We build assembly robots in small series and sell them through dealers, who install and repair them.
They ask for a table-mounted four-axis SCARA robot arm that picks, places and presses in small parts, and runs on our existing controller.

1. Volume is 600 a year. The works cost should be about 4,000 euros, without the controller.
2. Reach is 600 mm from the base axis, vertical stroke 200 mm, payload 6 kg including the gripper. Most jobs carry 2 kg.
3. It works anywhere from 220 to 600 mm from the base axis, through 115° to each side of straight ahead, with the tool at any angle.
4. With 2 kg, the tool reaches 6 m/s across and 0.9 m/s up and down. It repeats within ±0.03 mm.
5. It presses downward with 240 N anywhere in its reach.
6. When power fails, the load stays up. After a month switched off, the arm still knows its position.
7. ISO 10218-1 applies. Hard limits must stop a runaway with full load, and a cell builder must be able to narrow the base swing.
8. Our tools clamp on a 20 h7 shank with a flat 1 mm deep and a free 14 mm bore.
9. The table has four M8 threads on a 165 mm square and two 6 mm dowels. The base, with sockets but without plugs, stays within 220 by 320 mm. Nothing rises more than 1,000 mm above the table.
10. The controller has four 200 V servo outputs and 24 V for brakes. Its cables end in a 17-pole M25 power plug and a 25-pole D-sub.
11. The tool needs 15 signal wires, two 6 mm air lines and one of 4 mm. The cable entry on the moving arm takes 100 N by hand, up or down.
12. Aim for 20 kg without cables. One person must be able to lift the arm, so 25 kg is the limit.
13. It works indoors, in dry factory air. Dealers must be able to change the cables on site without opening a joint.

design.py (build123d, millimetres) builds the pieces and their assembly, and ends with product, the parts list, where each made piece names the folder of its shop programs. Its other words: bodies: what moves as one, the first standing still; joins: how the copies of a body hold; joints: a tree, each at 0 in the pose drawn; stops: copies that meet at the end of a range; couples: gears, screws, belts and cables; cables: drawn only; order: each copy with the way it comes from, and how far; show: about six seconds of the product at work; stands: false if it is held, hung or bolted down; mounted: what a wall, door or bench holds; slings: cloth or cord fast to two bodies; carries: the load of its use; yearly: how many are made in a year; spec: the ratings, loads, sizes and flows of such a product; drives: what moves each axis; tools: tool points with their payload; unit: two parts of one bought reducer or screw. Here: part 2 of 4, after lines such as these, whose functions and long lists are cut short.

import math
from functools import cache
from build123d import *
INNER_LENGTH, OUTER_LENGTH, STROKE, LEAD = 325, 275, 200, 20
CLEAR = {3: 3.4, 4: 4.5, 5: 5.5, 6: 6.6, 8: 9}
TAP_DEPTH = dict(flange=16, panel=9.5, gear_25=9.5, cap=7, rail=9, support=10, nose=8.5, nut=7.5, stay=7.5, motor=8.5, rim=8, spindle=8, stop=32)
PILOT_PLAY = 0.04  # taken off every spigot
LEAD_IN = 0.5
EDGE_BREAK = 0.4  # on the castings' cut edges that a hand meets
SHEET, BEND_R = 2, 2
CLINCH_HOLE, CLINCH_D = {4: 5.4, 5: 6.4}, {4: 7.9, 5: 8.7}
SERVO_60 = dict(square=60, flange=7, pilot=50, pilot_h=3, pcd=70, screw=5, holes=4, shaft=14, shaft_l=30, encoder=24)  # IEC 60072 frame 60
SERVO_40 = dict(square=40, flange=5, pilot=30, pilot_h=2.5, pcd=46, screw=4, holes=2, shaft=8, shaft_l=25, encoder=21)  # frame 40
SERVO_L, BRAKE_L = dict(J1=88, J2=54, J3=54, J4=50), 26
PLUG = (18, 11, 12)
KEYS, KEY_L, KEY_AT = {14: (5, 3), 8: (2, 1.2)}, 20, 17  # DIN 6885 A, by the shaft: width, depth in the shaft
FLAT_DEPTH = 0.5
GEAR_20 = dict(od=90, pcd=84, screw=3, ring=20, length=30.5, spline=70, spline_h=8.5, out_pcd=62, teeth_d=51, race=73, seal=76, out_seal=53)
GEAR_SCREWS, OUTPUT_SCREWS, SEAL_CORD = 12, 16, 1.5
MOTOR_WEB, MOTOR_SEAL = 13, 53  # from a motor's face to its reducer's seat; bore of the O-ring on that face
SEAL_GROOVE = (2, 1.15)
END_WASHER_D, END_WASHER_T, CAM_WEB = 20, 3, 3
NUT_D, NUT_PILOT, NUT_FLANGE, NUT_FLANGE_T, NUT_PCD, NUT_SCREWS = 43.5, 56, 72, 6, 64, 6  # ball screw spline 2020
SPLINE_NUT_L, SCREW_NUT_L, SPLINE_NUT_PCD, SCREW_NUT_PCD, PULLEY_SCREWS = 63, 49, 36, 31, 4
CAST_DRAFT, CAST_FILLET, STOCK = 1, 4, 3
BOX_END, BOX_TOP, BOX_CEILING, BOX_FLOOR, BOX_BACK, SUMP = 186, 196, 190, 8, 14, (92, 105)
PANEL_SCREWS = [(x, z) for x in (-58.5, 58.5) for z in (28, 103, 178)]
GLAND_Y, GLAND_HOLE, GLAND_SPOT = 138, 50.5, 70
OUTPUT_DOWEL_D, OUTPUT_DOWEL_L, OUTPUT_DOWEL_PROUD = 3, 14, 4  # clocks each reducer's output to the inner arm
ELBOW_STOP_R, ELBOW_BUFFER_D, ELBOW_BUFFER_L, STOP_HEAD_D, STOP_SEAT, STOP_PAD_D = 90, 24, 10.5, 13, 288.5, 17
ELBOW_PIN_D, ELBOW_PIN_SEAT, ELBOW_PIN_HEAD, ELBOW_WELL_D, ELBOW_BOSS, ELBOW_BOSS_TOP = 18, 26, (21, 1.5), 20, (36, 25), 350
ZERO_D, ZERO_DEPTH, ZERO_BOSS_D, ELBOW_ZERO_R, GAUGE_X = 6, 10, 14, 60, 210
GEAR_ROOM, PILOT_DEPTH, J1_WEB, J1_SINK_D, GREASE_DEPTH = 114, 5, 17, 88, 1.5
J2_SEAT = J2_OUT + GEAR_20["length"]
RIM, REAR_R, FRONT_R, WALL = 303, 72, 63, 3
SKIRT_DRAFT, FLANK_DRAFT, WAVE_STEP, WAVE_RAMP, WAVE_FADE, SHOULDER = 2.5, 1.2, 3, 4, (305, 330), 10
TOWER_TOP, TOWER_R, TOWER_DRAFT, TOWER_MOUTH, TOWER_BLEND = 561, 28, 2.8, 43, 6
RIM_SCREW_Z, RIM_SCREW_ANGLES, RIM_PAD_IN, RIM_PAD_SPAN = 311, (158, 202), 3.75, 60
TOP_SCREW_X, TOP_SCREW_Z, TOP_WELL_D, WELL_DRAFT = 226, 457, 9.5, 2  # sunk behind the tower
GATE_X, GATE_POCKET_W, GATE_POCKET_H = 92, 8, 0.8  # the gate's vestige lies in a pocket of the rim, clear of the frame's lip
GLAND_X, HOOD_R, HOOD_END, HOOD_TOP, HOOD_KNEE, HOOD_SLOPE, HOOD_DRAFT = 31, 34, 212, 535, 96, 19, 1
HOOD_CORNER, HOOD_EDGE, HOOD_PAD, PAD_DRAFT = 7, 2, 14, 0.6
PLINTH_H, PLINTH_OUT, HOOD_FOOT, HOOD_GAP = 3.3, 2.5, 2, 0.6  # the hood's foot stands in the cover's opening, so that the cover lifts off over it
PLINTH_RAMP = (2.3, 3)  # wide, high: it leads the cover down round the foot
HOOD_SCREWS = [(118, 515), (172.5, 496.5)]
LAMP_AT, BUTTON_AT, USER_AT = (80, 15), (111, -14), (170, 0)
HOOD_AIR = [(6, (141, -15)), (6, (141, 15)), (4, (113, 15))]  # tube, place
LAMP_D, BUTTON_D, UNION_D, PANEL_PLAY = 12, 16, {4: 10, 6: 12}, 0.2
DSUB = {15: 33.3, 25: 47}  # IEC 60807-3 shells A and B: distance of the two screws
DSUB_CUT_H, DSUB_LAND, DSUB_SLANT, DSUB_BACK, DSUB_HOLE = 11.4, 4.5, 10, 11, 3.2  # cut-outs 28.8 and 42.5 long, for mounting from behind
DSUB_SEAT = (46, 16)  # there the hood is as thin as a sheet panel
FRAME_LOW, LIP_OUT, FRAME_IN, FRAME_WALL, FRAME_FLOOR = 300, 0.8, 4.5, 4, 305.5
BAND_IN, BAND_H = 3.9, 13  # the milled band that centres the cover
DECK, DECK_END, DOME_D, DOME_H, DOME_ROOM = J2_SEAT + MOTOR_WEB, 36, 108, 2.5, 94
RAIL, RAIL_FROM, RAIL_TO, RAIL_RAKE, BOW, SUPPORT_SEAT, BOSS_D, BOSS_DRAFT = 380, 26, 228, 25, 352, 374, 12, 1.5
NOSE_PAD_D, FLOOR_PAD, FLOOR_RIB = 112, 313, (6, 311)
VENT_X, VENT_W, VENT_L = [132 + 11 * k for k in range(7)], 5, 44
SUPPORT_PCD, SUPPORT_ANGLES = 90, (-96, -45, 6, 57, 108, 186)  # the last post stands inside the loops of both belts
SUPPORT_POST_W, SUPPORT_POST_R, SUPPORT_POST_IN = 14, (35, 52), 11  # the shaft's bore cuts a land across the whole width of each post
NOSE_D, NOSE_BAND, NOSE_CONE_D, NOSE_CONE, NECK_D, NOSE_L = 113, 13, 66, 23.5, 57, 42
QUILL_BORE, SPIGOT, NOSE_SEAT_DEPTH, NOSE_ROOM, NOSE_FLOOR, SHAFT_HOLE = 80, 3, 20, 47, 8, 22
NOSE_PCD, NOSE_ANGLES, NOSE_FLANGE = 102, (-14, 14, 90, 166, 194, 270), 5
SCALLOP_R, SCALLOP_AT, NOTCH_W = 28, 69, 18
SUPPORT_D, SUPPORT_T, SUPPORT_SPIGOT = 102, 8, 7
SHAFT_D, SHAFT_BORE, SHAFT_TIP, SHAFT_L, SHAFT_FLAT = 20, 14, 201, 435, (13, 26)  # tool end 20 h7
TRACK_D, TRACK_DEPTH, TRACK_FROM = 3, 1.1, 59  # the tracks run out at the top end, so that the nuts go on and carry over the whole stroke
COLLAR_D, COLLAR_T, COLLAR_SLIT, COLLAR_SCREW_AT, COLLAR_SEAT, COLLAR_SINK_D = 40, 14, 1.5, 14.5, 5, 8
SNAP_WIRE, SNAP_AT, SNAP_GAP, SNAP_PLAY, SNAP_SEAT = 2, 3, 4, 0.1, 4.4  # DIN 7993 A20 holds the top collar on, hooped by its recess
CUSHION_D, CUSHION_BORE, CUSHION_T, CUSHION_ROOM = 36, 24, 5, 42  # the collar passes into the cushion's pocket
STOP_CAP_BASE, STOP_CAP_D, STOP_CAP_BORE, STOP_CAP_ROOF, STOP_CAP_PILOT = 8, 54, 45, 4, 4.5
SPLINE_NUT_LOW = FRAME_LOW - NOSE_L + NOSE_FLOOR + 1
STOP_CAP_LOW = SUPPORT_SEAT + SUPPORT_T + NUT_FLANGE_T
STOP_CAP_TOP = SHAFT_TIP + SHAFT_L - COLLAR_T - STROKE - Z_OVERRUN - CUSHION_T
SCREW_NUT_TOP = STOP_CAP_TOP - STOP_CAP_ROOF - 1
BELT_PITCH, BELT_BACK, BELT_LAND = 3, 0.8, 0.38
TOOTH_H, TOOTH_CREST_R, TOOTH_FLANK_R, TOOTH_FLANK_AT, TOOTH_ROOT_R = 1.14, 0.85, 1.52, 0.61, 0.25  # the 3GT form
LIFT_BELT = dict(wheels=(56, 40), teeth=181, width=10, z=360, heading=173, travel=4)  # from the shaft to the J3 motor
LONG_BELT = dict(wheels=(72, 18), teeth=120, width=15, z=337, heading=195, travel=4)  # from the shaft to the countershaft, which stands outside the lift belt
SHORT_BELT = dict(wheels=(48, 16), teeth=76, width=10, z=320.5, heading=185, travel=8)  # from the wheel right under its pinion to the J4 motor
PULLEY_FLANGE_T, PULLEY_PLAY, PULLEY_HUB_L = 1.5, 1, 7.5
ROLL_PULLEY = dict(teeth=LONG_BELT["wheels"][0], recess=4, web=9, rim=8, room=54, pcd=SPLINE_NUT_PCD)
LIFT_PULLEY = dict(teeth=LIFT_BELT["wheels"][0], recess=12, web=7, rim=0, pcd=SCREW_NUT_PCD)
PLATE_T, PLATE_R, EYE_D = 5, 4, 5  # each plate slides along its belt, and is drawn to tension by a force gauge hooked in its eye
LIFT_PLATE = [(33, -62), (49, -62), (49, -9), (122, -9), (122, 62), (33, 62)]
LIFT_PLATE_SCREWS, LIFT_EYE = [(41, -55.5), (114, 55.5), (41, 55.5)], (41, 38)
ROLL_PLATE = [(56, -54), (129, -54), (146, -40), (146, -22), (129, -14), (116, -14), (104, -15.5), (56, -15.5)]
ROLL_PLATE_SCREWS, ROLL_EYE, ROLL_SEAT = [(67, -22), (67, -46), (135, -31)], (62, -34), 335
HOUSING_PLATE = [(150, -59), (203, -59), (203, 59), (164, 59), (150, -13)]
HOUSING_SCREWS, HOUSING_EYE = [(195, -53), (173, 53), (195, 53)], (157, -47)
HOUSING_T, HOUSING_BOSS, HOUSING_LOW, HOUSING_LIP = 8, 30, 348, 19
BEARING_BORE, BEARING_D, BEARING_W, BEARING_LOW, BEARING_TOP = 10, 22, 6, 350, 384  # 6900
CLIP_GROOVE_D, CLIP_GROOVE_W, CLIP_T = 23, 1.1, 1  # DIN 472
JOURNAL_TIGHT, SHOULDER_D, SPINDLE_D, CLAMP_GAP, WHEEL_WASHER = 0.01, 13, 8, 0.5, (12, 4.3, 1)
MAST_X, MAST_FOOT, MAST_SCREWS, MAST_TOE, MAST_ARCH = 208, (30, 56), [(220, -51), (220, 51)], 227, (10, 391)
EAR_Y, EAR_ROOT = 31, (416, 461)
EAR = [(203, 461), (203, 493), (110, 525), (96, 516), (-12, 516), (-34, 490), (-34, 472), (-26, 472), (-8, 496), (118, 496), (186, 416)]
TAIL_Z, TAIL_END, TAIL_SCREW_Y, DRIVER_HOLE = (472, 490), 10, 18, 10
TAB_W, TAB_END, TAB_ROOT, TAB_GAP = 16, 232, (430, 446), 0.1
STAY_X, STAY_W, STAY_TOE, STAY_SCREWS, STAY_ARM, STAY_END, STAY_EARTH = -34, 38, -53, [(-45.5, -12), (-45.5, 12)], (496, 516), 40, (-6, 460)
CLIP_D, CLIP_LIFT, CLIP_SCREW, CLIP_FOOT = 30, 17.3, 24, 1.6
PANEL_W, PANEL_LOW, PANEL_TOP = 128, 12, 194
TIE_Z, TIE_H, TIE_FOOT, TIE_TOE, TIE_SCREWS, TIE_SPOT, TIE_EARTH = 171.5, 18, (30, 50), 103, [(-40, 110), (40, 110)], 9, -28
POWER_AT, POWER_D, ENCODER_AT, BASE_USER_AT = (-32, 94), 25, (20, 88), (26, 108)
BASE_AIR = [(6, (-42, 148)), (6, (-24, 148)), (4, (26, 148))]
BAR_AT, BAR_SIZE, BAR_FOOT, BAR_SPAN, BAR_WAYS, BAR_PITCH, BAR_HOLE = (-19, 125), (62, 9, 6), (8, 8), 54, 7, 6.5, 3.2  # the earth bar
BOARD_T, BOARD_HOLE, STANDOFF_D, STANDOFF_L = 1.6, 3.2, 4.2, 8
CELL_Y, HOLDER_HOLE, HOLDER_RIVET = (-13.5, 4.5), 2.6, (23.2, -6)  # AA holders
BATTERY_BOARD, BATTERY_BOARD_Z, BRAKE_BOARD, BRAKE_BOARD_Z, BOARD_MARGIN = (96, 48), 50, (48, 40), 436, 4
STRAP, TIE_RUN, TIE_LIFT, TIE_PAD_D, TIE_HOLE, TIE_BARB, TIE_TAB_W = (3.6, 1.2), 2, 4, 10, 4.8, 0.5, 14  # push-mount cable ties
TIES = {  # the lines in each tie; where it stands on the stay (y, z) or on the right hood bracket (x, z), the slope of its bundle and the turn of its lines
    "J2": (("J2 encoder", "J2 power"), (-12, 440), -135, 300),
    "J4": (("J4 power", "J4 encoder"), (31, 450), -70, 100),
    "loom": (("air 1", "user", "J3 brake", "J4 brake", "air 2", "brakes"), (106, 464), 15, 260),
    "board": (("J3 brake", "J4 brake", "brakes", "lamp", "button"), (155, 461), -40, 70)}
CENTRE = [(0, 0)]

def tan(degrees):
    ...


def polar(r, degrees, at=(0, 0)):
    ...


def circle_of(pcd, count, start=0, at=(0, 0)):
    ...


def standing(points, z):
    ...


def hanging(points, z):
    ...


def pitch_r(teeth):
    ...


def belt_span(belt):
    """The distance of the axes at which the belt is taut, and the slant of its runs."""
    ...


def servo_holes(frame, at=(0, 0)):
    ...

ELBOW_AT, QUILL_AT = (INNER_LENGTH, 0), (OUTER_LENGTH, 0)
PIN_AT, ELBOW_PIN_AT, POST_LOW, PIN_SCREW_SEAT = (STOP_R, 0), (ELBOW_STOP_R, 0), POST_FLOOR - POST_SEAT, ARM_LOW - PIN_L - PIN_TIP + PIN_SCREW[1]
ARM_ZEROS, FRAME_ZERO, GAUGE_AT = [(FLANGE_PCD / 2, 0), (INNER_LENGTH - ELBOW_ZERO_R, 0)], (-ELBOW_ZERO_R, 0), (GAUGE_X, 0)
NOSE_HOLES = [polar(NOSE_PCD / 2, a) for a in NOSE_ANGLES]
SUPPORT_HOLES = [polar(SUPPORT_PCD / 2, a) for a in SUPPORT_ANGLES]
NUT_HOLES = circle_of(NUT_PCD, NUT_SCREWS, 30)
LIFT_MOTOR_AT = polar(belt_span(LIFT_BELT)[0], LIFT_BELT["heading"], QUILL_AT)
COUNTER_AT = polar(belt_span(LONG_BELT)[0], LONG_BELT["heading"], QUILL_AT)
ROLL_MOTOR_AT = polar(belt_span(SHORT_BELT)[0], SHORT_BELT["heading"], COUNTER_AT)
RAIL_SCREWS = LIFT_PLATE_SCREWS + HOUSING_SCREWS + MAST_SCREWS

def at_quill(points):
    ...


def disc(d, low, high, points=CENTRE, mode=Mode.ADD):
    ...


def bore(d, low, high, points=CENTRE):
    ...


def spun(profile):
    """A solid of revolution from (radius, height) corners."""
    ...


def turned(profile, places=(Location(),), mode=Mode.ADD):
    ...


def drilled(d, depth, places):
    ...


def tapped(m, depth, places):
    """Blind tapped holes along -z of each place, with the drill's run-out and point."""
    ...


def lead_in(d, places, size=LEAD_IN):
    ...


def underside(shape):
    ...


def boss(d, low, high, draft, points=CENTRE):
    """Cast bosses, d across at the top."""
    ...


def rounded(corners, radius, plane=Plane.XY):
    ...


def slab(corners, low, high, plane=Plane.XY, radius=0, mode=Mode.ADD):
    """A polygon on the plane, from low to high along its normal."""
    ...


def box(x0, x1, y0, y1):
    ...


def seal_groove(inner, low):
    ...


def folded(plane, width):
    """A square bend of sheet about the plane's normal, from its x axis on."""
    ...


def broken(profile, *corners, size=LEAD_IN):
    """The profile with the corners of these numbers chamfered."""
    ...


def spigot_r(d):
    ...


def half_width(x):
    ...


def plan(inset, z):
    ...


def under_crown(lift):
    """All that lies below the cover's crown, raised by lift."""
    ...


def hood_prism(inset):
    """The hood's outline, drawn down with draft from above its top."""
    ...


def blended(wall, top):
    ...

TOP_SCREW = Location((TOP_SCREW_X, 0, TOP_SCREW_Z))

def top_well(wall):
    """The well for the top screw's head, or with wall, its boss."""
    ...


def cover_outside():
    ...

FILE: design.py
@cache
def cover_room():
    r, high = REAR_R - RIM_PAD_IN, 30
    with BuildPart() as room:
        add(blended(WALL, TOWER_TOP - WALL))
        with BuildSketch(Plane.XZ.rotated((0, 0, 180 - RIM_PAD_SPAN / 2))) as pad:  # under the rim screws
            Polygon((r, RIM - 1), (REAR_R, RIM - 1), (REAR_R, RIM + high), (r - high * tan(PAD_DRAFT), RIM + high), align=None)
        revolve(pad.sketch, Axis.Z, RIM_PAD_SPAN, mode=Mode.SUBTRACT)
        top_well(WALL)
    return room.part


def tower_mouth(top):
    return spun([(0, TOWER_TOP - 10), (TOWER_MOUTH / 2 + 10 * tan(3), TOWER_TOP - 10), (TOWER_MOUTH / 2 - (top - TOWER_TOP) * tan(3), top), (0, top)]).moved(Location((*QUILL_AT, 0)))


def rim_screws(depth=0):
    """Places square to the skirt, depth under its face."""
    r = REAR_R - (RIM_SCREW_Z - RIM) * tan(SKIRT_DRAFT)
    return [Location((0, 0, 0), (0, 0, a)) * Location((r, 0, RIM_SCREW_Z), (0, 90 - SKIRT_DRAFT, 0)) * Location((0, 0, -depth)) for a in RIM_SCREW_ANGLES]


def gate_pocket(start, end):
    """The pocket's section, with flanks at 45 degrees, drawn from y = start to end."""
    half, top = GATE_POCKET_W / 2, RIM + GATE_POCKET_H
    foot = half + GATE_POCKET_H
    section = rounded([(GATE_X - foot, RIM), (GATE_X + foot, RIM), (GATE_X + half, top), (GATE_X - half, top)], 0, Plane.XZ.offset(-start))
    return Solid.extrude(section.face(), (0, end - start, 0))


def make_cover():
    with BuildPart() as cover:
        add(cover_outside())
        add(cover_room(), mode=Mode.SUBTRACT)
        add(hood_prism(-PLINTH_OUT - HOOD_GAP), mode=Mode.SUBTRACT)
        add(tower_mouth(TOWER_TOP + 1), mode=Mode.SUBTRACT)
        add(gate_pocket(FRONT_R, REAR_R), mode=Mode.SUBTRACT)
        drilled(CLEAR[4], WALL + 1, [*rim_screws(), TOP_SCREW])
    return cover.part


def on_slope(x, y):
    return Location((x, y, HOOD_TOP - (x - HOOD_KNEE) * tan(HOOD_SLOPE)), (0, HOOD_SLOPE, 0))


def hood_form(wall):
    """The hood as a solid that reaches far down, or with wall, the room in it."""
    knee = HOOD_KNEE - wall * tan(HOOD_SLOPE / 2)
    top, far = HOOD_TOP - wall, HOOD_END + 20
    with BuildPart() as form:
        add(hood_prism(wall))
        with BuildSketch(Plane.XZ) as side:
            Polygon((-20, RAIL), (far, RAIL), (far, top - (far - knee) * tan(HOOD_SLOPE)), (knee, top), (-20, top), align=None)
            fillet(side.vertices().filter_by_position(Axis.X, knee - 1, knee + 1), 12 - wall)
        extrude(amount=2 * HOOD_R, both=True, mode=Mode.INTERSECT)
        roof = form.faces().filter_by(lambda f: f.normal_at().Z > 0.5)
        fillet([e for f in roof for e in f.edges() if sum(e in g.edges() for g in roof) == 1], HOOD_EDGE - wall / 3)
        for x, z in HOOD_SCREWS if wall else ():  # pads that lie on the brackets
            face = [(EAR_Y + (0.75 * HOOD_PAD - up) * tan(PAD_DRAFT), z + up) for up in (-HOOD_PAD / 2, 2 * HOOD_PAD)]
            for side in (-1, 1):
                corners = [*face, (HOOD_R, face[1][1]), (HOOD_R, face[0][1])]
                slab([(side * y, h) for y, h in corners], x - HOOD_PAD / 2, x + HOOD_PAD / 2, Plane.YZ, mode=Mode.SUBTRACT)
    return form.part


def hood_outside():
    with BuildPart() as form:
        add(hood_prism(-PLINTH_OUT) & under_crown(PLINTH_H))
        ledge = form.faces().sort_by(Axis.Z)[-1]
        chamfer(ledge.edges(), *PLINTH_RAMP, reference=ledge)
        add(hood_form(0))
    return form.part


def d_outline(width, height):
    narrow = width / 2 - height * tan(DSUB_SLANT)
    return [(-width / 2, height / 2), (-narrow, -height / 2), (narrow, -height / 2), (width / 2, height / 2)]


def moulded_d(width, height, place):
    """A D-shaped opening in the slope, upright with draft."""
    corners = lambda z: [(place * Location((x, y, -SHEET))).position for x, y in d_outline(width - 2 * z * tan(2), height - 2 * z * tan(2))]
    return Solid.make_loft([Wire.make_polygon([(p.X, p.Y, place.position.Z + z) for p in corners(z)]) for z in (-10, 10)], ruled=True)


def dsub_window(ways, place):
    """The window for a D-sub's shell, and behind it the seat of its flange."""
    behind_wall = Solid.make_box(4 * HOOD_R, 4 * HOOD_R, HOOD_R).moved(place * Location((-2 * HOOD_R, -2 * HOOD_R, -HOOD_R - SHEET)))
    return moulded_d(DSUB[ways] - DSUB_LAND, DSUB_CUT_H + 1, place) + (moulded_d(*DSUB_SEAT, place) & behind_wall)


def gland_hole():
    return spun([(0, -10), (GLAND_HOLE / 2 + 10 * tan(2), -10), (GLAND_HOLE / 2 - 10 * tan(2), 10), (0, 10)]).moved(Location((GLAND_X, 0, HOOD_TOP)))


def hood_screws():
    """Places on the hood's sides, at the lower edge of each head."""
    return [Location((x, side * (HOOD_R + (HOOD_TOP - z + 3.8) * tan(HOOD_DRAFT)), z), (-90 * side, 0, 0)) for side in (-1, 1) for x, z in HOOD_SCREWS]


def dsub_screws(ways, place):
    return [place * Location((side * DSUB[ways] / 2, 0, 0)) for side in (-1, 1)]


LAMP_PLACE, BUTTON_PLACE = Location((*LAMP_AT, HOOD_TOP)), on_slope(*BUTTON_AT)
USER_PLACE = on_slope(*USER_AT) * Location((0, 0, 0), (0, 0, 90))
HOOD_HOLES = [  # diameter, place; drilled in a jig, so that every panel layout comes from one mould
    (LAMP_D + PANEL_PLAY, LAMP_PLACE),
    (BUTTON_D + PANEL_PLAY, BUTTON_PLACE),
    *[(UNION_D[tube] + PANEL_PLAY, on_slope(*at)) for tube, at in HOOD_AIR],
    *[(DSUB_HOLE, place) for place in dsub_screws(15, USER_PLACE)],
    *[(CLEAR[4], place) for place in hood_screws()],
]


def make_hood():
    with BuildPart() as hood:
        add(hood_outside())
        add(hood_form(WALL), mode=Mode.SUBTRACT)
        add(under_crown(-HOOD_FOOT), mode=Mode.SUBTRACT)
        add(gland_hole(), mode=Mode.SUBTRACT)
        add(dsub_window(15, USER_PLACE), mode=Mode.SUBTRACT)
        for d, place in HOOD_HOLES:
            drilled(d, WALL + 1, [place])
    return hood.part


# ---- Outer arm


def wall_post(at, angle, reach, top, stock):
    """A cast post for a screw, which runs out into the wall at that angle."""
    less = stock * tan(BOSS_DRAFT)
    with BuildSketch(Plane((*at, top + stock), x_dir=(*polar(1, angle), 0))) as section:
        Circle(BOSS_D / 2 - less)
        Rectangle(reach - less, BOSS_D - 2 * less, align=(Align.MIN, Align.CENTER))
    extrude(section.sketch, amount=RIM - top - stock, taper=-BOSS_DRAFT)


def support_post(angle, out, stock):
    """A cast post of the nut support, which reaches from inside the shaft's bore to the radius out, but keeps clear of the cover."""
    less, inner = stock * tan(BOSS_DRAFT), SUPPORT_POST_R[0]
    with BuildSketch(Plane.XY.offset(SUPPORT_SEAT + stock)) as section:
        with Locations(polar((inner + out) / 2, angle, QUILL_AT)):
            RectangleRounded(out - inner - 2 * less, SUPPORT_POST_W - 2 * less, 2 - less, rotation=angle)
        add(plan(SUPPORT_POST_IN + less, 0), mode=Mode.INTERSECT)
    extrude(section.sketch, amount=RIM - SUPPORT_SEAT - stock, taper=-BOSS_DRAFT)


def frame_body(stock=0):
    """An open tray whose wall follows the cover's skirt, with a deck over the elbow."""
    high = RAIL + 2 * STOCK
    inside = FRAME_IN + (RAIL - RIM) * tan(SKIRT_DRAFT) + FRAME_WALL
    deck, rail = DECK - DOME_H, RAIL + stock
    with BuildPart() as room:
        extrude(plan(inside - (high - RAIL) * tan(CAST_DRAFT), high), amount=FRAME_FLOOR - high, taper=CAST_DRAFT)
        fillet(room.edges().group_by(Axis.Z)[0], CAST_FILLET)
    with BuildPart() as body:
        extrude(plan(FRAME_IN, RIM), amount=high - RIM, taper=SKIRT_DRAFT)
        extrude(plan(BAND_IN - 0.8 * stock, RIM), amount=BAND_H, taper=CAST_DRAFT if stock else 0)
        add(room.part, mode=Mode.SUBTRACT)
        with BuildPart(mode=Mode.PRIVATE) as rear:
            extrude(plan(FRAME_IN + 3, RIM), amount=deck - RIM + 1, taper=SKIRT_DRAFT)
            slab([(-80, RIM), (DECK_END + (deck - RIM) * tan(3), RIM), (DECK_END, deck), (-80, deck)], -80, 80, Plane.XZ, mode=Mode.INTERSECT)
        add(rear.part)
        rise = lambda z: (z - RAIL) * tan(RAIL_RAKE)
        slab([(-80, deck), (RAIL_FROM + rise(deck), deck), (RAIL_FROM + rise(rail), rail), (RAIL_TO - rise(rail), rail), (RAIL_TO - rise(BOW), BOW), (350, BOW), (350, high), (-80, high)],
             -80, 80, Plane.XZ, mode=Mode.SUBTRACT)
        extrude(plan(-LIP_OUT, FRAME_LOW), amount=RIM - FRAME_LOW)
        boss(DOME_D - 2 * stock * tan(BOSS_DRAFT), RIM, DECK + stock, BOSS_DRAFT)
        for x, y in RAIL_SCREWS:
            wall_post((x, y), math.copysign(90, y), half_width(x) - inside + 2 - abs(y), RAIL, stock)
        for angle in SUPPORT_ANGLES[:-1]:  # these run out into the wall
            support_post(angle, FRONT_R, stock)
        support_post(SUPPORT_ANGLES[-1], SUPPORT_POST_R[1], stock)
        boss(NOSE_PAD_D, RIM, FLOOR_PAD, 5, [QUILL_AT])
        boss(BOSS_D - 2 * stock * tan(BOSS_DRAFT), RIM, ROLL_SEAT + stock, BOSS_DRAFT, ROLL_PLATE_SCREWS)
        with BuildSketch(Plane((*ELBOW_PIN_AT, ELBOW_BOSS_TOP + stock))):  # narrow, to pass the J4 motor
            SlotOverall(*(size - 2 * stock * tan(CAST_DRAFT) for size in ELBOW_BOSS))
        extrude(amount=RIM - ELBOW_BOSS_TOP - stock, taper=-CAST_DRAFT)
        with BuildSketch(Plane.XY.offset(FLOOR_RIB[1])):  # it leads the stop pin's blow into both walls
            with Locations(ELBOW_PIN_AT):
                Rectangle(FLOOR_RIB[0], 2 * (half_width(ELBOW_STOP_R) - inside + 2))
        extrude(amount=RIM - FLOOR_RIB[1], taper=-5)
    return body.part


J2_GEAR_HOLES = circle_of(GEAR_20["pcd"], GEAR_SCREWS)
RIM_SEAT = BAND_IN - (RIM_SCREW_Z - RIM) * tan(SKIRT_DRAFT)  # from the skirt's face to the frame's


def vent_outlines():
    with BuildSketch(Plane.XY.offset(FRAME_LOW)) as vents:
        with Locations(*[(x, 0) for x in VENT_X]):
            SlotOverall(VENT_L, VENT_W, rotation=90)
    return vents.sketch


def make_frame():
    with BuildPart() as frame:
        add(frame_body())
        bore(DOME_ROOM, FRAME_LOW, J2_SEAT - PILOT_DEPTH)
        extrude(vent_outlines(), amount=FRAME_FLOOR - FRAME_LOW, mode=Mode.SUBTRACT)
        lip = frame.faces().filter_by(Plane.XY).filter_by_position(Axis.Z, RIM - 0.1, RIM + 0.1)[0]
        chamfer(underside(frame).edges() + lip.outer_wire().edges(), EDGE_BREAK)
        bore(GEAR_20["od"], FRAME_LOW, J2_SEAT)
        lead_in(GEAR_20["od"], hanging(CENTRE, J2_SEAT - PILOT_DEPTH))
        bore(SERVO_60["pilot"], FRAME_LOW, DECK)
        lead_in(SERVO_60["pilot"], standing(CENTRE, DECK))
        bore(3, J2_SEAT, DECK, J2_GEAR_HOLES)
        tapped(5, TAP_DEPTH["motor"], standing(servo_holes(SERVO_60), DECK))  # blind, to keep the grease in
        seal_groove(MOTOR_SEAL, DECK - SEAL_GROOVE[1])
        bore(QUILL_BORE, FRAME_LOW, SUPPORT_SEAT, [QUILL_AT])
        lead_in(QUILL_BORE, hanging([QUILL_AT], FRAME_LOW) + standing([QUILL_AT], SUPPORT_SEAT))
        tapped(4, TAP_DEPTH["nose"], hanging(at_quill(NOSE_HOLES), FRAME_LOW))
        bore(ELBOW_WELL_D, FRAME_LOW, ELBOW_BOSS_TOP - ELBOW_PIN_SEAT, [ELBOW_PIN_AT])
        bore(ELBOW_PIN_D, FRAME_LOW, ELBOW_BOSS_TOP, [ELBOW_PIN_AT])
        bore(ZERO_D, FRAME_LOW, FRAME_LOW + ZERO_DEPTH, [FRAME_ZERO, GAUGE_AT])
        tapped(4, TAP_DEPTH["rail"], standing(RAIL_SCREWS, RAIL) + standing(ROLL_PLATE_SCREWS, ROLL_SEAT))
        tapped(4, TAP_DEPTH["support"], standing(at_quill(SUPPORT_HOLES), SUPPORT_SEAT))
        tapped(4, TAP_DEPTH["stay"], standing(STAY_SCREWS, DECK))
        tapped(4, TAP_DEPTH["rim"] + 0.2, rim_screws(RIM_SEAT - 0.2))
    return frame.part


NOSE_PROFILE = broken([
    (CUSHION_ROOM / 2, -NOSE_L), (NECK_D / 2, -NOSE_L), (NECK_D / 2, -NOSE_CONE), (NOSE_CONE_D / 2, -NOSE_CONE), (NOSE_D / 2, -NOSE_BAND), (NOSE_D / 2, 0),
    (spigot_r(QUILL_BORE), 0), (spigot_r(QUILL_BORE), SPIGOT), (NUT_PILOT / 2, SPIGOT), (NUT_PILOT / 2, SPIGOT - NOSE_SEAT_DEPTH), (NOSE_ROOM / 2, SPIGOT - NOSE_SEAT_DEPTH),
    (NOSE_ROOM / 2, NOSE_FLOOR - NOSE_L), (SHAFT_HOLE / 2, NOSE_FLOOR - NOSE_L),
    (SHAFT_HOLE / 2, CUSHION_T - NOSE_L), (CUSHION_ROOM / 2, CUSHION_T - NOSE_L)], 1, 5, 7, 8)


def notch_outline(side):
    with BuildSketch() as notch:
        with Locations((0, side * (NOSE_PCD / 2 + NOTCH_W))):
            SlotCenterToCenter(2 * NOTCH_W, NOTCH_W, rotation=90)
    return notch.sketch


def make_nose():
    with BuildPart() as nose:
        turned(NOSE_PROFILE)
        bore(2 * SCALLOP_R, -NOSE_L, -NOSE_FLANGE, [(-SCALLOP_AT, 0), (SCALLOP_AT, 0)])
        for side in (-1, 1):
            extrude(Pos(Z=-NOSE_FLANGE) * notch_outline(side), amount=-NOSE_L, mode=Mode.SUBTRACT)
        bore(CLEAR[4], -NOSE_FLANGE, 0, NOSE_HOLES)
        tapped(4, TAP_DEPTH["nut"], standing(NUT_HOLES, SPIGOT))
    return nose.part


SUPPORT_PROFILE = broken([
    (NUT_PILOT / 2, -SUPPORT_SPIGOT), (spigot_r(QUILL_BORE), -SUPPORT_SPIGOT), (spigot_r(QUILL_BORE), 0), (SUPPORT_D / 2, 0), (SUPPORT_D / 2, SUPPORT_T), (NUT_PILOT / 2, SUPPORT_T)], 1, 3, 4, 5)


def make_nut_support():
    with BuildPart() as support:
        turned(SUPPORT_PROFILE)
        bore(CLEAR[4], 0, SUPPORT_T, SUPPORT_HOLES)
        tapped(4, TAP_DEPTH["nut"], standing(NUT_HOLES, SUPPORT_T))
    return support.part


STOP_CAP_H = STOP_CAP_TOP - STOP_CAP_LOW
STOP_CAP_PROFILE = broken([
    (NUT_PILOT / 2, 0), (NUT_FLANGE / 2, 0), (NUT_FLANGE / 2, STOP_CAP_BASE), (STOP_CAP_D / 2, STOP_CAP_BASE), (STOP_CAP_D / 2, STOP_CAP_H), (SHAFT_HOLE / 2, STOP_CAP_H),
    (SHAFT_HOLE / 2, STOP_CAP_H - STOP_CAP_ROOF), (STOP_CAP_BORE / 2, STOP_CAP_H - STOP_CAP_ROOF), (STOP_CAP_BORE / 2, STOP_CAP_PILOT), (NUT_PILOT / 2, STOP_CAP_PILOT)], 0, 1, 2, 4)


def make_stop_cap():
    """It stands over the screw nut and carries the upper buffer, so that the collar lands on nothing that turns."""
    with BuildPart() as cap:
        turned(STOP_CAP_PROFILE)
        bore(CLEAR[4], 0, STOP_CAP_BASE, NUT_HOLES)
    return cap.part


def tooth_side():
    """One side of a belt's tooth from crest to land, as (along, height): the ends and middles of the flank's and the root's arc."""
    flank = (-TOOTH_FLANK_AT, 0)
    high, low = math.degrees(math.atan2(TOOTH_H - TOOTH_CREST_R, TOOTH_FLANK_AT)), math.degrees(math.asin(TOOTH_ROOT_R / (TOOTH_FLANK_R + TOOTH_ROOT_R)))
    root = polar(TOOTH_FLANK_R + TOOTH_ROOT_R, low, flank)
    return [polar(TOOTH_FLANK_R, a, flank) for a in (high, (high + low) / 2, low)] + [polar(TOOTH_ROOT_R, a, root) for a in (225 + low / 2, 270)]


def mirrored(side, *middle):
    return [*((-u, h) for u, h in side[::-1]), *middle, *side]


def toothed(teeth, first, z):
    """The section of a 3GT pulley, with a groove at the angle first."""
    r, pitch = pitch_r(teeth), [*mirrored(tooth_side(), (0, TOOTH_H)), (BELT_PITCH / 2, 0)]
    points = [polar(r - BELT_LAND - h, first + math.degrees((k * BELT_PITCH + u) / r)) for k in range(teeth) for u, h in pitch]
    with BuildSketch(Plane.XY.offset(z)) as section:
        with BuildLine():
            add([Edge.make_three_point_arc(*arc) for arc in zip(points[::2], points[1::2], points[2::2] + points[:1])])
        make_face()
    return section.sketch


def pulley_profile(pulley):
    """What is turned of a nut pulley, out to its pitch line: a recess centres it on the nut, and its rim, if it has one, stands round the screw heads."""
    out, seat, low, web, top = pitch_r(pulley["teeth"]), NUT_D / 2, -pulley["recess"], pulley["web"], pulley["web"] + pulley["rim"]
    room = [(pulley["room"] / 2, top), (pulley["room"] / 2, web)] if pulley["rim"] else []
    return broken([(SHAFT_HOLE / 2, 0), (seat, 0), (seat, low), (out, low), (out, top), *room, (SHAFT_HOLE / 2, web)], 2, size=0.3)


def nut_pulley(pulley):
    with BuildPart() as wheel:
        extrude(toothed(pulley["teeth"], 180 / pulley["teeth"], -pulley["recess"]), amount=pulley["recess"] + pulley["web"] + pulley["rim"])
        turned(pulley_profile(pulley), mode=Mode.INTERSECT)
        bore(CLEAR[5], 0, pulley["web"], circle_of(pulley["pcd"], PULLEY_SCREWS))
    return wheel.part


def make_roll_pulley():
    return nut_pulley(ROLL_PULLEY)


def make_lift_pulley():
    return nut_pulley(LIFT_PULLEY)


def slot_outline(belt, *points):
    """Slots along a belt, by which it is tensioned."""
    with BuildSketch() as cuts:
        with Locations(*points):
            SlotCenterToCenter(belt["travel"], CLEAR[4], rotation=belt["heading"])
    return cuts.sketch


def motor_plate(outline, belt, screws, eye, frame, at):
    slab(outline, 0, PLATE_T, radius=PLATE_R)
    extrude(slot_outline(belt, *screws), amount=PLATE_T, mode=Mode.SUBTRACT)
    bore(EYE_D, 0, PLATE_T, [eye])
    bore(frame["pilot"] + 0.3, 0, PLATE_T, [at])
    bore(frame["screw"], 0, PLATE_T, servo_holes(frame, at))


def make_lift_plate():
    with BuildPart() as plate:
        motor_plate(LIFT_PLATE, LIFT_BELT, LIFT_PLATE_SCREWS, LIFT_EYE, SERVO_60, LIFT_MOTOR_AT)
    return plate.part


def make_roll_plate():
    with BuildPart() as plate:
        motor_plate(ROLL_PLATE, SHORT_BELT, ROLL_PLATE_SCREWS, ROLL_EYE, SERVO_40, ROLL_MOTOR_AT)
    return plate.part

def make_bearing_housing():
    with BuildPart() as housing:
        slab(HOUSING_PLATE, 0, HOUSING_T, radius=PLATE_R)
        extrude(slot_outline(LONG_BELT, *HOUSING_SCREWS), amount=HOUSING_T, mode=Mode.SUBTRACT)
        bore(EYE_D, 0, HOUSING_T, [HOUSING_EYE])
        disc(HOUSING_BOSS, HOUSING_LOW - RAIL, 0, [COUNTER_AT])
        bore(BEARING_D, BEARING_LOW - RAIL, HOUSING_T, [COUNTER_AT])
        bore(HOUSING_LIP, HOUSING_LOW - RAIL, 0, [COUNTER_AT])
        bore(CLIP_GROOVE_D, BEARING_TOP - RAIL, BEARING_TOP - RAIL + CLIP_GROOVE_W, [COUNTER_AT])
        lead_in(BEARING_D, standing([COUNTER_AT], HOUSING_T))
    return housing.part


SPACER_PROFILE = broken(box(HOUSING_LIP / 2, BEARING_D / 2 - 0.05, 0, BEARING_TOP - BEARING_LOW - 2 * BEARING_W), 1, 2, size=0.3)


def make_bearing_spacer():
    with BuildPart() as spacer:
        turned(SPACER_PROFILE)
    return spacer.part


def pulley_half(belt):
    """From the belt's middle to the outside of a small pulley's flange."""
    return (belt["width"] + PULLEY_PLAY) / 2 + PULLEY_FLANGE_T


PINION_LOW, WHEEL_LOW = LONG_BELT["z"] - pulley_half(LONG_BELT), SHORT_BELT["z"] - pulley_half(SHORT_BELT)
COUNTER_LOW = WHEEL_LOW + CLAMP_GAP
COUNTER_STEPS = [(SPINDLE_D - 0.02, COUNTER_LOW, BEARING_LOW + CLAMP_GAP), (BEARING_BORE + JOURNAL_TIGHT, BEARING_LOW + CLAMP_GAP, BEARING_LOW + BEARING_W),
                 (SHOULDER_D, BEARING_LOW + BEARING_W, BEARING_TOP - BEARING_W), (BEARING_BORE + JOURNAL_TIGHT, BEARING_TOP - BEARING_W, BEARING_TOP)]
COUNTER_PROFILE = broken([(0, 0), *[(d / 2, z - COUNTER_LOW) for d, *ends in COUNTER_STEPS for z in ends], (0, BEARING_TOP - COUNTER_LOW)], 1, 3, 8, size=0.3)


def key_seat(shaft, z):
    return Location((shaft / 2 - KEYS[shaft][1], 0, z), (0, 90, 0))


def keyseat(shaft, z):
    with BuildSketch(Plane(key_seat(shaft, z))) as slot:
        SlotOverall(KEY_L, KEYS[shaft][0])
    extrude(slot.sketch, amount=shaft, mode=Mode.SUBTRACT)


def make_countershaft():
    """Wheel and pinion share one key, and the end screw clamps both against the lower bearing."""
    with BuildPart() as shaft:
        turned(COUNTER_PROFILE)
        keyseat(SPINDLE_D, PINION_LOW - COUNTER_LOW)
        tapped(4, TAP_DEPTH["spindle"], hanging(CENTRE, 0))
    return shaft.part


SNAP_ROOM = (SHAFT_D + SNAP_WIRE) / 2 + SNAP_PLAY
COLLAR_PROFILE = broken([(SHAFT_D / 2, 0), (COLLAR_D / 2, 0), (COLLAR_D / 2, COLLAR_T), (SNAP_ROOM, COLLAR_T), (SNAP_ROOM, COLLAR_T - SNAP_SEAT + SNAP_ROOM - SHAFT_D / 2),
                         (SHAFT_D / 2, COLLAR_T - SNAP_SEAT)], 0, 1, 2)
COLLAR_SCREW = Location((COLLAR_SCREW_AT, -COLLAR_SEAT, COLLAR_T / 2), (90, 0, 0))


def make_stop_collar():
    with BuildPart() as collar:
        turned(COLLAR_PROFILE)
        slab(box(0, COLLAR_D, -COLLAR_SLIT / 2, COLLAR_SLIT / 2), 0, COLLAR_T, mode=Mode.SUBTRACT)
        with BuildSketch(Plane(COLLAR_SCREW)):
            SlotCenterPoint((COLLAR_SINK_D, 0), (0, 0), COLLAR_SINK_D)
        extrude(amount=COLLAR_D, mode=Mode.SUBTRACT)
        drilled(CLEAR[4], COLLAR_SEAT, [COLLAR_SCREW])
        drilled(4, COLLAR_D, [COLLAR_SCREW])
    return collar.part


# ---- Sheet brackets, rear panel and boards

FOLD = BEND_R + SHEET


def board_holes(size, z=0):
    return [(x * (size[0] / 2 - BOARD_MARGIN), z + y * (size[1] / 2 - BOARD_MARGIN)) for x in (-1, 1) for y in (-1, 1)]


MAST_WEB = [MAST_ARCH, (MAST_FOOT[0], MAST_ARCH[1]), (MAST_FOOT[0], RAIL + FOLD), (MAST_FOOT[1], RAIL + FOLD), (MAST_FOOT[1], MAST_ARCH[1]), (EAR_Y - FOLD, EAR_ROOT[0] - 3),
            (EAR_Y - FOLD, EAR_ROOT[1]), (MAST_ARCH[0], EAR_ROOT[1])]
EAR_OUTLINE = [(MAST_X - BEND_R, EAR_ROOT[0]), (MAST_X - BEND_R, EAR_ROOT[1]), *EAR]


STAY_Z, TAIL_SCREW_Z = sum(STAY_ARM) / 2, sum(TAIL_Z) / 2
CLIP_SCREW_AT = (GLAND_X - CLIP_SCREW, STAY_Z)
TAB_TOP = TOP_SCREW_Z - WALL - TAB_GAP
TAB_Z = TAB_TOP - FOLD
TAB_WEB = [(-TAB_W / 2, TAB_ROOT[0]), (MAST_ARCH[0], TAB_ROOT[0]), (MAST_ARCH[0], TAB_ROOT[1]), (TAB_W / 2, TAB_ROOT[1]), (TAB_W / 2, TAB_Z), (-TAB_W / 2, TAB_Z)]


def hood_bracket():
    """A bridge under the hood's left side: its web stands on the rail, and its tail is screwed to the stay."""
    slab(MAST_WEB, MAST_X, MAST_X + SHEET, Plane.YZ)
    folded(Plane((MAST_X + FOLD, MAST_FOOT[0], RAIL + FOLD), x_dir=(0, 0, -1), z_dir=(0, 1, 0)), MAST_FOOT[1] - MAST_FOOT[0])
    slab(box(MAST_X + FOLD, MAST_TOE, *MAST_FOOT), RAIL, RAIL + SHEET)
    folded(Plane((MAST_X - BEND_R, EAR_Y - FOLD, EAR_ROOT[0])), EAR_ROOT[1] - EAR_ROOT[0])
    slab(EAR_OUTLINE, -EAR_Y, SHEET - EAR_Y, Plane.XZ)
    folded(Plane((STAY_X, EAR_Y - FOLD, TAIL_Z[0]), x_dir=(0, 1, 0), z_dir=(0, 0, 1)), TAIL_Z[1] - TAIL_Z[0])
    slab(box(STAY_X - FOLD, STAY_X - BEND_R, TAIL_END, EAR_Y - FOLD), *TAIL_Z)
    bore(CLEAR[4], RAIL, RAIL + SHEET, MAST_SCREWS)
    for d, (x, z) in [*((CLINCH_HOLE[4], at) for at in HOOD_SCREWS), (DRIVER_HOLE, CLIP_SCREW_AT)]:
        drilled(d, SHEET, [Location((x, EAR_Y, z), (-90, 0, 0))])
    drilled(CLEAR[4], SHEET, [Location((STAY_X - FOLD, TAIL_SCREW_Y, TAIL_SCREW_Z), (0, -90, 0))])
    drilled(STANDOFF_D, SHEET, [Location((MAST_X + SHEET, y, z), (0, 90, 0)) for y, z in board_holes(BRAKE_BOARD, BRAKE_BOARD_Z)])


def make_left_bracket():
    with BuildPart() as bracket:
        hood_bracket()
        slab(TAB_WEB, MAST_X, MAST_X + SHEET, Plane.YZ)  # with the tab for the cover's top screw
        folded(Plane((MAST_X + FOLD, -TAB_W / 2, TAB_Z), x_dir=(-1, 0, 0), z_dir=(0, 1, 0)), TAB_W)
        slab(box(MAST_X + FOLD, TAB_END, -TAB_W / 2, TAB_W / 2), TAB_TOP - SHEET, TAB_TOP)
        bore(CLINCH_HOLE[4], TAB_TOP - SHEET, TAB_TOP, [(TOP_SCREW_X, 0)])
    return bracket.part


EAR_TIES = [TIES[name][1] for name in ("J4", "loom", "board")]
TIE_TABS = [box(x - TIE_TAB_W / 2, x + TIE_TAB_W / 2, z - TIE_TAB_W / 2, STAY_Z) for x, z in EAR_TIES[:2]]


def make_right_bracket():
    with BuildPart() as bracket:
        hood_bracket()
        for tab in TIE_TABS:  # two tabs hang from its ear, for the ties of the leads
            slab(tab, -EAR_Y, SHEET - EAR_Y, Plane.XZ, PLATE_R)
        drilled(TIE_HOLE, SHEET, [Location((x, EAR_Y, z), (-90, 0, 0)) for x, z in EAR_TIES])
        mirror(about=Plane.XZ, mode=Mode.REPLACE)
    return bracket.part


STAY_SIDE, STAY_WIDE = CLIP_LIFT + SHEET - FOLD, TAIL_SCREW_Y + 8
STAY_EDGE = [(STAY_W / 2, DECK + FOLD), (STAY_W / 2, TAIL_Z[0] - 18), (STAY_WIDE, TAIL_Z[0]), (STAY_WIDE, STAY_ARM[0] - 3)]
STAY_WEB = [*STAY_EDGE, (STAY_SIDE, STAY_ARM[0] - 3), (STAY_SIDE, STAY_ARM[1]), (-STAY_W / 2, STAY_ARM[1]), *[(-y, z) for y, z in STAY_EDGE[::-1]]]
STAY_NUTS = [STAY_EARTH, (-TAIL_SCREW_Y, TAIL_SCREW_Z), (TAIL_SCREW_Y, TAIL_SCREW_Z)]


def make_harness_stay():
    with BuildPart() as stay:
        slab(STAY_WEB, STAY_X - SHEET, STAY_X, Plane.YZ)
        folded(Plane((STAY_X - FOLD, STAY_W / 2, DECK + FOLD), x_dir=(0, 0, -1), z_dir=(0, -1, 0)), STAY_W)
        slab(box(STAY_TOE, STAY_X - FOLD, -STAY_W / 2, STAY_W / 2), DECK, DECK + SHEET)
        folded(Plane((STAY_X + BEND_R, STAY_SIDE, STAY_ARM[0]), x_dir=(0, 1, 0), z_dir=(0, 0, 1)), STAY_ARM[1] - STAY_ARM[0])
        slab(box(STAY_X + BEND_R, STAY_END, CLIP_LIFT, CLIP_LIFT + SHEET), *STAY_ARM)
        bore(CLEAR[4], DECK, DECK + SHEET, STAY_SCREWS)
        drilled(CLINCH_HOLE[5], SHEET, [Location((CLIP_SCREW_AT[0], CLIP_LIFT, STAY_Z), (90, 0, 0))])
        drilled(CLINCH_HOLE[4], SHEET, [Location((STAY_X, *at), (0, 90, 0)) for at in STAY_NUTS])
        drilled(TIE_HOLE, SHEET, [Location((STAY_X, *TIES["J2"][1]), (0, 90, 0))])
    return stay.part


TIE_Y, TIE_KNEE = GLAND_Y - CLIP_LIFT, BOX_CEILING - FOLD
TIE_EDGE = [(TIE_FOOT[1], TIE_Z - TIE_H / 2), (TIE_FOOT[1], TIE_KNEE), (TIE_FOOT[0], TIE_KNEE), (TIE_FOOT[0], TIE_Z + TIE_H / 2)]
TIE_WEB = [*TIE_EDGE, *[(-x, z) for x, z in TIE_EDGE[::-1]]]
TIE_FEET = [(-TIE_FOOT[1], -TIE_FOOT[0]), TIE_FOOT]
TIE_NUTS = [(5, CLIP_SCREW), (4, TIE_EARTH)]  # thread, x


def make_harness_angle():
    """It hangs under the pedestal's roof and faces the hatch, so that the rear panel comes off without the harness."""
    with BuildPart() as angle:
        slab(TIE_WEB, -TIE_Y, SHEET - TIE_Y, Plane.XZ)
        for left, right in TIE_FEET:
            folded(Plane((left, TIE_Y - FOLD, TIE_KNEE), x_dir=(0, 1, 0), z_dir=(1, 0, 0)), right - left)
            slab(box(left, right, TIE_TOE, TIE_Y - FOLD), BOX_CEILING - SHEET, BOX_CEILING)
        bore(CLINCH_HOLE[4], BOX_CEILING - SHEET, BOX_CEILING, TIE_SCREWS)
        for m, x in TIE_NUTS:
            drilled(CLINCH_HOLE[m], SHEET, [Location((x, TIE_Y, TIE_Z), (-90, 0, 0))])
    return angle.part


PANEL_OUTLINE = box(-PANEL_W / 2, PANEL_W / 2, PANEL_LOW, PANEL_TOP)
PANEL_DSUBS = [(25, ENCODER_AT), (15, BASE_USER_AT)]
BAR_FEET = [(side * BAR_SPAN / 2, 0) for side in (-1, 1)]
BAR_SCREWS = [(BAR_AT[0] + x, BAR_AT[1]) for x, _ in BAR_FEET]
PANEL_HOLES = [
    *[(CLEAR[4], at) for at in PANEL_SCREWS + BAR_SCREWS],
    (POWER_D + PANEL_PLAY, POWER_AT),
    *[(UNION_D[tube] + PANEL_PLAY, at) for tube, at in BASE_AIR],
    *[(DSUB_HOLE, (x + side * DSUB[ways] / 2, z)) for ways, (x, z) in PANEL_DSUBS for side in (-1, 1)],
]
PANEL_WINDOWS = [[(x + u, z - v) for u, v in d_outline(DSUB[ways] - DSUB_LAND, DSUB_CUT_H)] for ways, (x, z) in PANEL_DSUBS]


def make_rear_panel():
    with BuildPart() as panel:
        slab(PANEL_OUTLINE, 0, SHEET, radius=PLATE_R)
        for d, at in PANEL_HOLES:
            bore(d, 0, SHEET, [at])
        for window in PANEL_WINDOWS:
            slab(window, 0, SHEET, radius=1, mode=Mode.SUBTRACT)
        bore(STANDOFF_D, 0, SHEET, board_holes(BATTERY_BOARD, BATTERY_BOARD_Z))
    return panel.part


def bare_board(size):
    slab(box(-size[0] / 2, size[0] / 2, -size[1] / 2, size[1] / 2), 0, BOARD_T)
    bore(BOARD_HOLE, 0, BOARD_T, board_holes(size))


def make_battery_board():
    with BuildPart() as board:
        bare_board(BATTERY_BOARD)
        bore(HOLDER_HOLE, 0, BOARD_T, [(side * HOLDER_RIVET[0], y + side * HOLDER_RIVET[1]) for y in CELL_Y for side in (-1, 1)])
    return board.part


def make_brake_board():
    with BuildPart() as board:
        bare_board(BRAKE_BOARD)
    return board.part


# ---- Bought units, drawn simply to their catalogue sizes


def servo_section(frame, low, high, notched=True):
    with BuildSketch(Plane.XY.offset(low)) as section:
        RectangleRounded(frame["square"], frame["square"], frame["square"] / 15)
        if notched:  # room for the fixing screws
            with Locations(*circle_of(frame["pcd"] + 6, 4, 45)):
                Circle(frame["screw"] + 3.5, mode=Mode.SUBTRACT)
    extrude(section.sketch, amount=high - low)


def plug_end(frame, z):
    """Where the cable leaves a motor's plug: along -x on frame 60, straight out on frame 40."""
    y = frame["square"] / 2
    return Location((-PLUG[0] / 2 - 4, y + PLUG[1] / 2, z), (0, -90, 0)) if frame is SERVO_60 else Location((0, y + PLUG[1] + 4, z), (-90, 0, 0))


def servo_plug(frame, z):
    """A keyed socket on the motor's side, with its plug."""
    y = frame["square"] / 2
    slab(box(-PLUG[0] / 2, PLUG[0] / 2, y - 1, y + PLUG[1]), z - PLUG[2] / 2, z + PLUG[2] / 2, radius=1.5)
    turned([(0, -4), (4.5, -4), (4, 0), (0, 0)], [plug_end(frame, z)])


def make_servo_stator(frame, length):
    with BuildPart() as stator:
        servo_section(frame, -frame["flange"], 0, False)
        servo_section(frame, -length, -frame["flange"])
        disc(frame["pilot"] - PILOT_PLAY, 0, frame["pilot_h"])
        bore(frame["shaft"] + PILOT_PLAY, -length, frame["pilot_h"])
        bore(frame["square"] / 2 + 1, 8 - length, -12)
        bore(CLEAR[frame["screw"]], -frame["flange"], 0, servo_holes(frame))
        servo_plug(frame, 10 - length)
    return stator.part


def make_servo_brake(frame):
    with BuildPart() as brake:
        servo_section(frame, -BRAKE_L, 0)
        bore(frame["shaft"] + 1, -BRAKE_L, 0)
        bore(frame["square"] * 0.7 + 2, -6.3, -2)
        servo_plug(frame, -BRAKE_L / 2)
    return brake.part


def make_servo_encoder(frame):
    with BuildPart() as encoder:
        servo_section(frame, -frame["encoder"], 0)
        chamfer(encoder.edges().group_by(Axis.Z)[0], 1)
        bore(frame["square"] * 0.65, 8 - frame["encoder"], 0)
        servo_plug(frame, -frame["encoder"] / 2)
    return encoder.part


def make_servo_rotor(frame, length, brake=0):
    d, end = frame["shaft"], frame["shaft_l"]
    with BuildPart() as rotor:
        disc(d - 0.01, -length - brake - 6, end)
        chamfer(rotor.edges().group_by(Axis.Z)[-1], LEAD_IN)
        disc(frame["square"] / 2, 8.05 - length, -12.05)  # magnets
        disc(frame["square"] * 0.55, -length - brake - 7, -length - brake - 6)  # code disc
        if brake:
            disc(frame["square"] * 0.7, -length - 6.1, -length - 2.1)
        if frame is SERVO_60:
            keyseat(d, KEY_AT)
            bore(5, end - 12, end)
        else:
            slab(box(d / 2 - FLAT_DEPTH, d, -d, d), 5, end, mode=Mode.SUBTRACT)
    return rotor.part


def make_key(shaft):
    with BuildPart() as key:
        with BuildSketch():
            SlotOverall(KEY_L, KEYS[shaft][0])
        extrude(amount=KEYS[shaft][0])
    return key.part


def keyway(shaft, low, high):
    width, depth = KEYS[shaft]
    slab(box(0, shaft / 2 + width - depth + 0.3, -width / 2, width / 2), low, high, mode=Mode.SUBTRACT)


def make_flexspline(gear):
    cup, hat, top = gear["teeth_d"] / 2 - 0.05, gear["seal"] / 2 - 2, gear["length"] - 1
    with BuildPart() as flexspline:
        turned(broken([(hat, 0), (spigot_r(gear["od"]), 0), (spigot_r(gear["od"]), 3), (hat, 3), (hat, 2.3), (cup, 2.3), (cup, top), (cup - 0.8, top), (cup - 0.8, 1.5), (hat, 1.5)], 1, size=0.3))
        seal_groove(gear["seal"], 0)
        bore(CLEAR[gear["screw"]], 0, 3, circle_of(gear["pcd"], GEAR_SCREWS))
    return flexspline.part


def raceway(gear, r, play):
    mid, size = (3 + gear["ring"]) / 2, gear["od"] / 32 + play
    return [(r, mid - size), (r + size, mid), (r, mid + size)]


def make_bearing_outer(gear):
    r, out = gear["race"] / 2 + 0.3, spigot_r(gear["od"])
    with BuildPart() as ring:
        turned([(r, 3), *raceway(gear, r, -0.25), (r, gear["ring"]), (out, gear["ring"]), (out, 3)])
        bore(CLEAR[gear["screw"]], 3, gear["ring"], circle_of(gear["pcd"], GEAR_SCREWS))
    return ring.part


def make_bearing_inner(gear):
    r, inside, top = gear["race"] / 2, gear["teeth_d"] / 2 + 1.5, gear["length"] - gear["spline_h"]
    with BuildPart() as ring:
        turned([(inside, 4), (r, 4), *raceway(gear, r, 0), (r, top), (inside, top)])  # the crossed rollers are drawn as one rib
        bore(gear["screw"], top - 10, top, circle_of(gear["out_pcd"], OUTPUT_SCREWS))
    return ring.part


def make_circular_spline(gear, dowel):
    low, top = gear["length"] - gear["spline_h"], gear["length"]
    with BuildPart() as spline:
        turned(broken(box(gear["teeth_d"] / 2, spigot_r(gear["spline"]), low, top), 2, size=0.3))
        seal_groove(gear["out_seal"], top - SEAL_GROOVE[1])
        bore(CLEAR[gear["screw"]], low, top, circle_of(gear["out_pcd"], OUTPUT_SCREWS))
        bore(OUTPUT_DOWEL_D + PILOT_PLAY, low, top, [dowel])
    return spline.part


SHAFT_END = SERVO_60["shaft_l"] - MOTOR_WEB


def make_wave_generator(gear):
    r, low, top, web = gear["teeth_d"] / 2 - 0.88, gear["length"] - gear["spline_h"], gear["length"] - 1.5, SHAFT_END + CAM_WEB
    ball = gear["teeth_d"] / 15
    with BuildPart() as cam:
        turned([(7, 3), (13, 3), (13, SHAFT_END), (16, low), (r, low), (r, top), (11, top), (11, web), (3, web), (3, SHAFT_END), (7, SHAFT_END)])
        keyway(SERVO_60["shaft"], 3, SHAFT_END)
        turned(box(r - 1.2 - 0.8 * ball, r - 1.2, top - 1.2 * ball, top), mode=Mode.SUBTRACT)
        disc(0.9 * ball, top - 1.2 * ball, top - 0.3 * ball, circle_of(2 * r - 2.4 - 0.8 * ball, 23))  # balls of the thin bearing
    return cam.part


def make_o_ring(inner):
    with BuildPart() as ring:
        Torus((inner + SEAL_CORD) / 2, SEAL_CORD / 2)
    return ring.part


TRACKS = circle_of(SHAFT_D + TRACK_D - 2 * TRACK_DEPTH, 4, 45)


def make_shaft():
    r = (SHAFT_D + TRACK_D) / 2 - TRACK_DEPTH
    with BuildPart() as shaft:
        turned(broken(box(SHAFT_BORE / 2, SHAFT_D / 2, 0, SHAFT_L), 1, 2))
        slab(box(SHAFT_D / 2 - 1, SHAFT_D, -10, 10), *SHAFT_FLAT, mode=Mode.SUBTRACT)
        turned([(0, 1), (3, 1), (0, -2)], [Location((0, -SHAFT_D / 2, sum(SHAFT_FLAT) / 2), (90, 0, 0))], Mode.SUBTRACT)  # seat for the tool's set screw
        bore(TRACK_D, TRACK_FROM - 1, SHAFT_L, TRACKS)
        section = Face(Wire.make_polygon([(r - TRACK_D / 2 + 0.2, 0, -0.6), (r, 0, -TRACK_D / 2), (r, 0, TRACK_D / 2), (r - TRACK_D / 2 + 0.2, 0, 0.6)]))
        turn = Solid.sweep(section, Wire([Edge.make_helix(LEAD, LEAD, r)]), is_frenet=True)
        for k in range(math.ceil((SHAFT_L - TRACK_FROM) / LEAD)):
            add(turn.moved(Location((0, 0, TRACK_FROM + k * LEAD + 1), (0, 0, 20))), mode=Mode.SUBTRACT)
        with Locations((0, 0, SHAFT_L - SNAP_AT)):
            Torus(SHAFT_D / 2 + SNAP_PLAY, SNAP_WIRE / 2 + SNAP_PLAY, mode=Mode.SUBTRACT)
    return shaft.part


def make_snap_ring():
    gap = math.degrees(2 * math.asin(SNAP_GAP / SHAFT_D))
    with BuildPart() as ring:
        Torus(SHAFT_D / 2, SNAP_WIRE / 2, major_angle=360 - gap, rotation=(0, 0, gap / 2), align=None)
    return ring.part


NUT_RING = {"spline": (FRAME_LOW + SPIGOT - SPLINE_NUT_LOW, 19, 0), "screw": (SCREW_NUT_TOP - SUPPORT_SEAT - SUPPORT_T, 9, 4)}  # flange's seat, pilot below it, collar above


def nut_races(kind, play):
    seat, below, above = NUT_RING[kind]
    seat = seat if kind == "spline" else SCREW_NUT_L - seat
    for z in (seat - below + 4, seat + NUT_FLANGE_T + above - 4):
        yield [(NUT_D / 2 - 1, z - 3 - play), (NUT_D / 2 + 2 + play, z), (NUT_D / 2 - 1, z + 3 + play)]


def make_nut(kind):
    length, pcd = (SPLINE_NUT_L, SPLINE_NUT_PCD) if kind == "spline" else (SCREW_NUT_L, SCREW_NUT_PCD)
    face = length - 9 if kind == "spline" else 0
    with BuildPart() as nut:
        turned(broken(box((SHAFT_D + PILOT_PLAY) / 2, spigot_r(NUT_D), 0, length), 1, 2, size=0.3))
        for race in nut_races(kind, 0):  # the two ball rows of its support bearing
            turned(race)
        if kind == "spline":
            disc(TRACK_D - PILOT_PLAY, 6, length - 6, TRACKS)  # ball rows in the straight tracks
        bore(5, face, face + 9, circle_of(pcd, PULLEY_SCREWS))
    return nut.part


def make_nut_ring(kind):
    seat, below, above = NUT_RING[kind]
    seat = seat if kind == "spline" else SCREW_NUT_L - seat
    with BuildPart() as ring:
        disc(NUT_PILOT - PILOT_PLAY, seat - below, seat + NUT_FLANGE_T + above)
        disc(NUT_FLANGE, seat, seat + NUT_FLANGE_T)
        bore(NUT_D + 1, 0, SPLINE_NUT_L)
        for race in nut_races(kind, 0.04):
            turned(race, mode=Mode.SUBTRACT)
        bore(CLEAR[4], seat, seat + NUT_FLANGE_T, NUT_HOLES)
    return ring.part


def along_belt(belt, s, h):
    """The point s along the pitch line, clockwise from where the belt leaves its large wheel, and h outside it."""
    (r1, r2), (span, a) = map(pitch_r, belt["wheels"]), belt_span(belt)
    run, wrap = span * math.cos(a), r2 * (math.pi - 2 * a)
    s %= belt["teeth"] * BELT_PITCH
    if s < run:
        return (r1 + h) * math.sin(a) + s * math.cos(a), (r1 + h) * math.cos(a) - s * math.sin(a)
    if s < run + wrap:
        return polar(r2 + h, 90 - math.degrees(a + (s - run) / r2), (span, 0))
    if s < 2 * run + wrap:
        return span + (r2 + h) * math.sin(a) - (s - run - wrap) * math.cos(a), -(r2 + h) * math.cos(a) - (s - run - wrap) * math.sin(a)
    return polar(r1 + h, math.degrees(a - (s - 2 * run - wrap) / r1) - 90)


def belt_phase(belt):
    """Where the first tooth stands so that it meets a groove of the large wheel, and the angle of a groove of the small one."""
    (r1, r2), (span, a) = map(pitch_r, belt["wheels"]), belt_span(belt)
    first = r1 * math.radians(90 - math.degrees(a) + belt["heading"] - 180 / belt["wheels"][0]) % BELT_PITCH
    return first, belt["heading"] + 90 - math.degrees(a + (first - span * math.cos(a)) % BELT_PITCH / r2)


def make_belt(belt):
    (r1, r2), (span, a), z = (pitch_r(n) + BELT_BACK for n in belt["wheels"]), belt_span(belt), -belt["width"] / 2
    high, _, *low = tooth_side()
    tooth = mirrored([polar(TOOTH_CREST_R, 68, (0, TOOTH_H - TOOTH_CREST_R)), high, *low])  # drawn with flats
    inside = [along_belt(belt, belt_phase(belt)[0] + k * BELT_PITCH + u, -BELT_LAND - h) for k in range(belt["teeth"]) for u, h in tooth]
    turn = 90 - math.degrees(a)
    with BuildPart() as loop:
        with BuildLine(Plane.XY.offset(z)) as back:
            Line(polar(r1, turn), polar(r2, turn, (span, 0)))
            ThreePointArc(polar(r2, turn, (span, 0)), (span + r2, 0), polar(r2, -turn, (span, 0)))
            Line(polar(r2, -turn, (span, 0)), polar(r1, -turn))
            ThreePointArc(polar(r1, -turn), (-r1, 0), polar(r1, turn))
        extrude(Face(back.wire(), [Wire.make_polygon([(x, y, z) for x, y in inside])]), amount=belt["width"], dir=(0, 0, 1))
    return loop.part


def set_screws(belt, shaft):
    """Places of a motor pulley's two set screws: one on the flat or key, one square to it."""
    z, (width, depth) = -pulley_half(belt) - PULLEY_HUB_L / 2, KEYS[shaft]
    first = shaft / 2 + (width - depth if shaft == SERVO_60["shaft"] else -FLAT_DEPTH)
    return [Location((0, 0, z), (0, 0, turn)) * Location((r + 4, 0, 0), (0, 90, 0)) for turn, r in ((0, first), (90, shaft / 2))]


def flanged_pulley(belt, teeth, shaft, groove_at, hub_d=0, hub_l=0):
    rim, face, half = 2 * (pitch_r(teeth) - BELT_LAND) + 4.5, (belt["width"] + PULLEY_PLAY) / 2, pulley_half(belt)
    extrude(toothed(teeth, groove_at, -face), amount=2 * face)
    disc(rim, face, half)
    disc(rim, -half, -face)
    if hub_l:
        disc(hub_d, -half - hub_l, -half)
    bore(shaft, -half - hub_l, half)
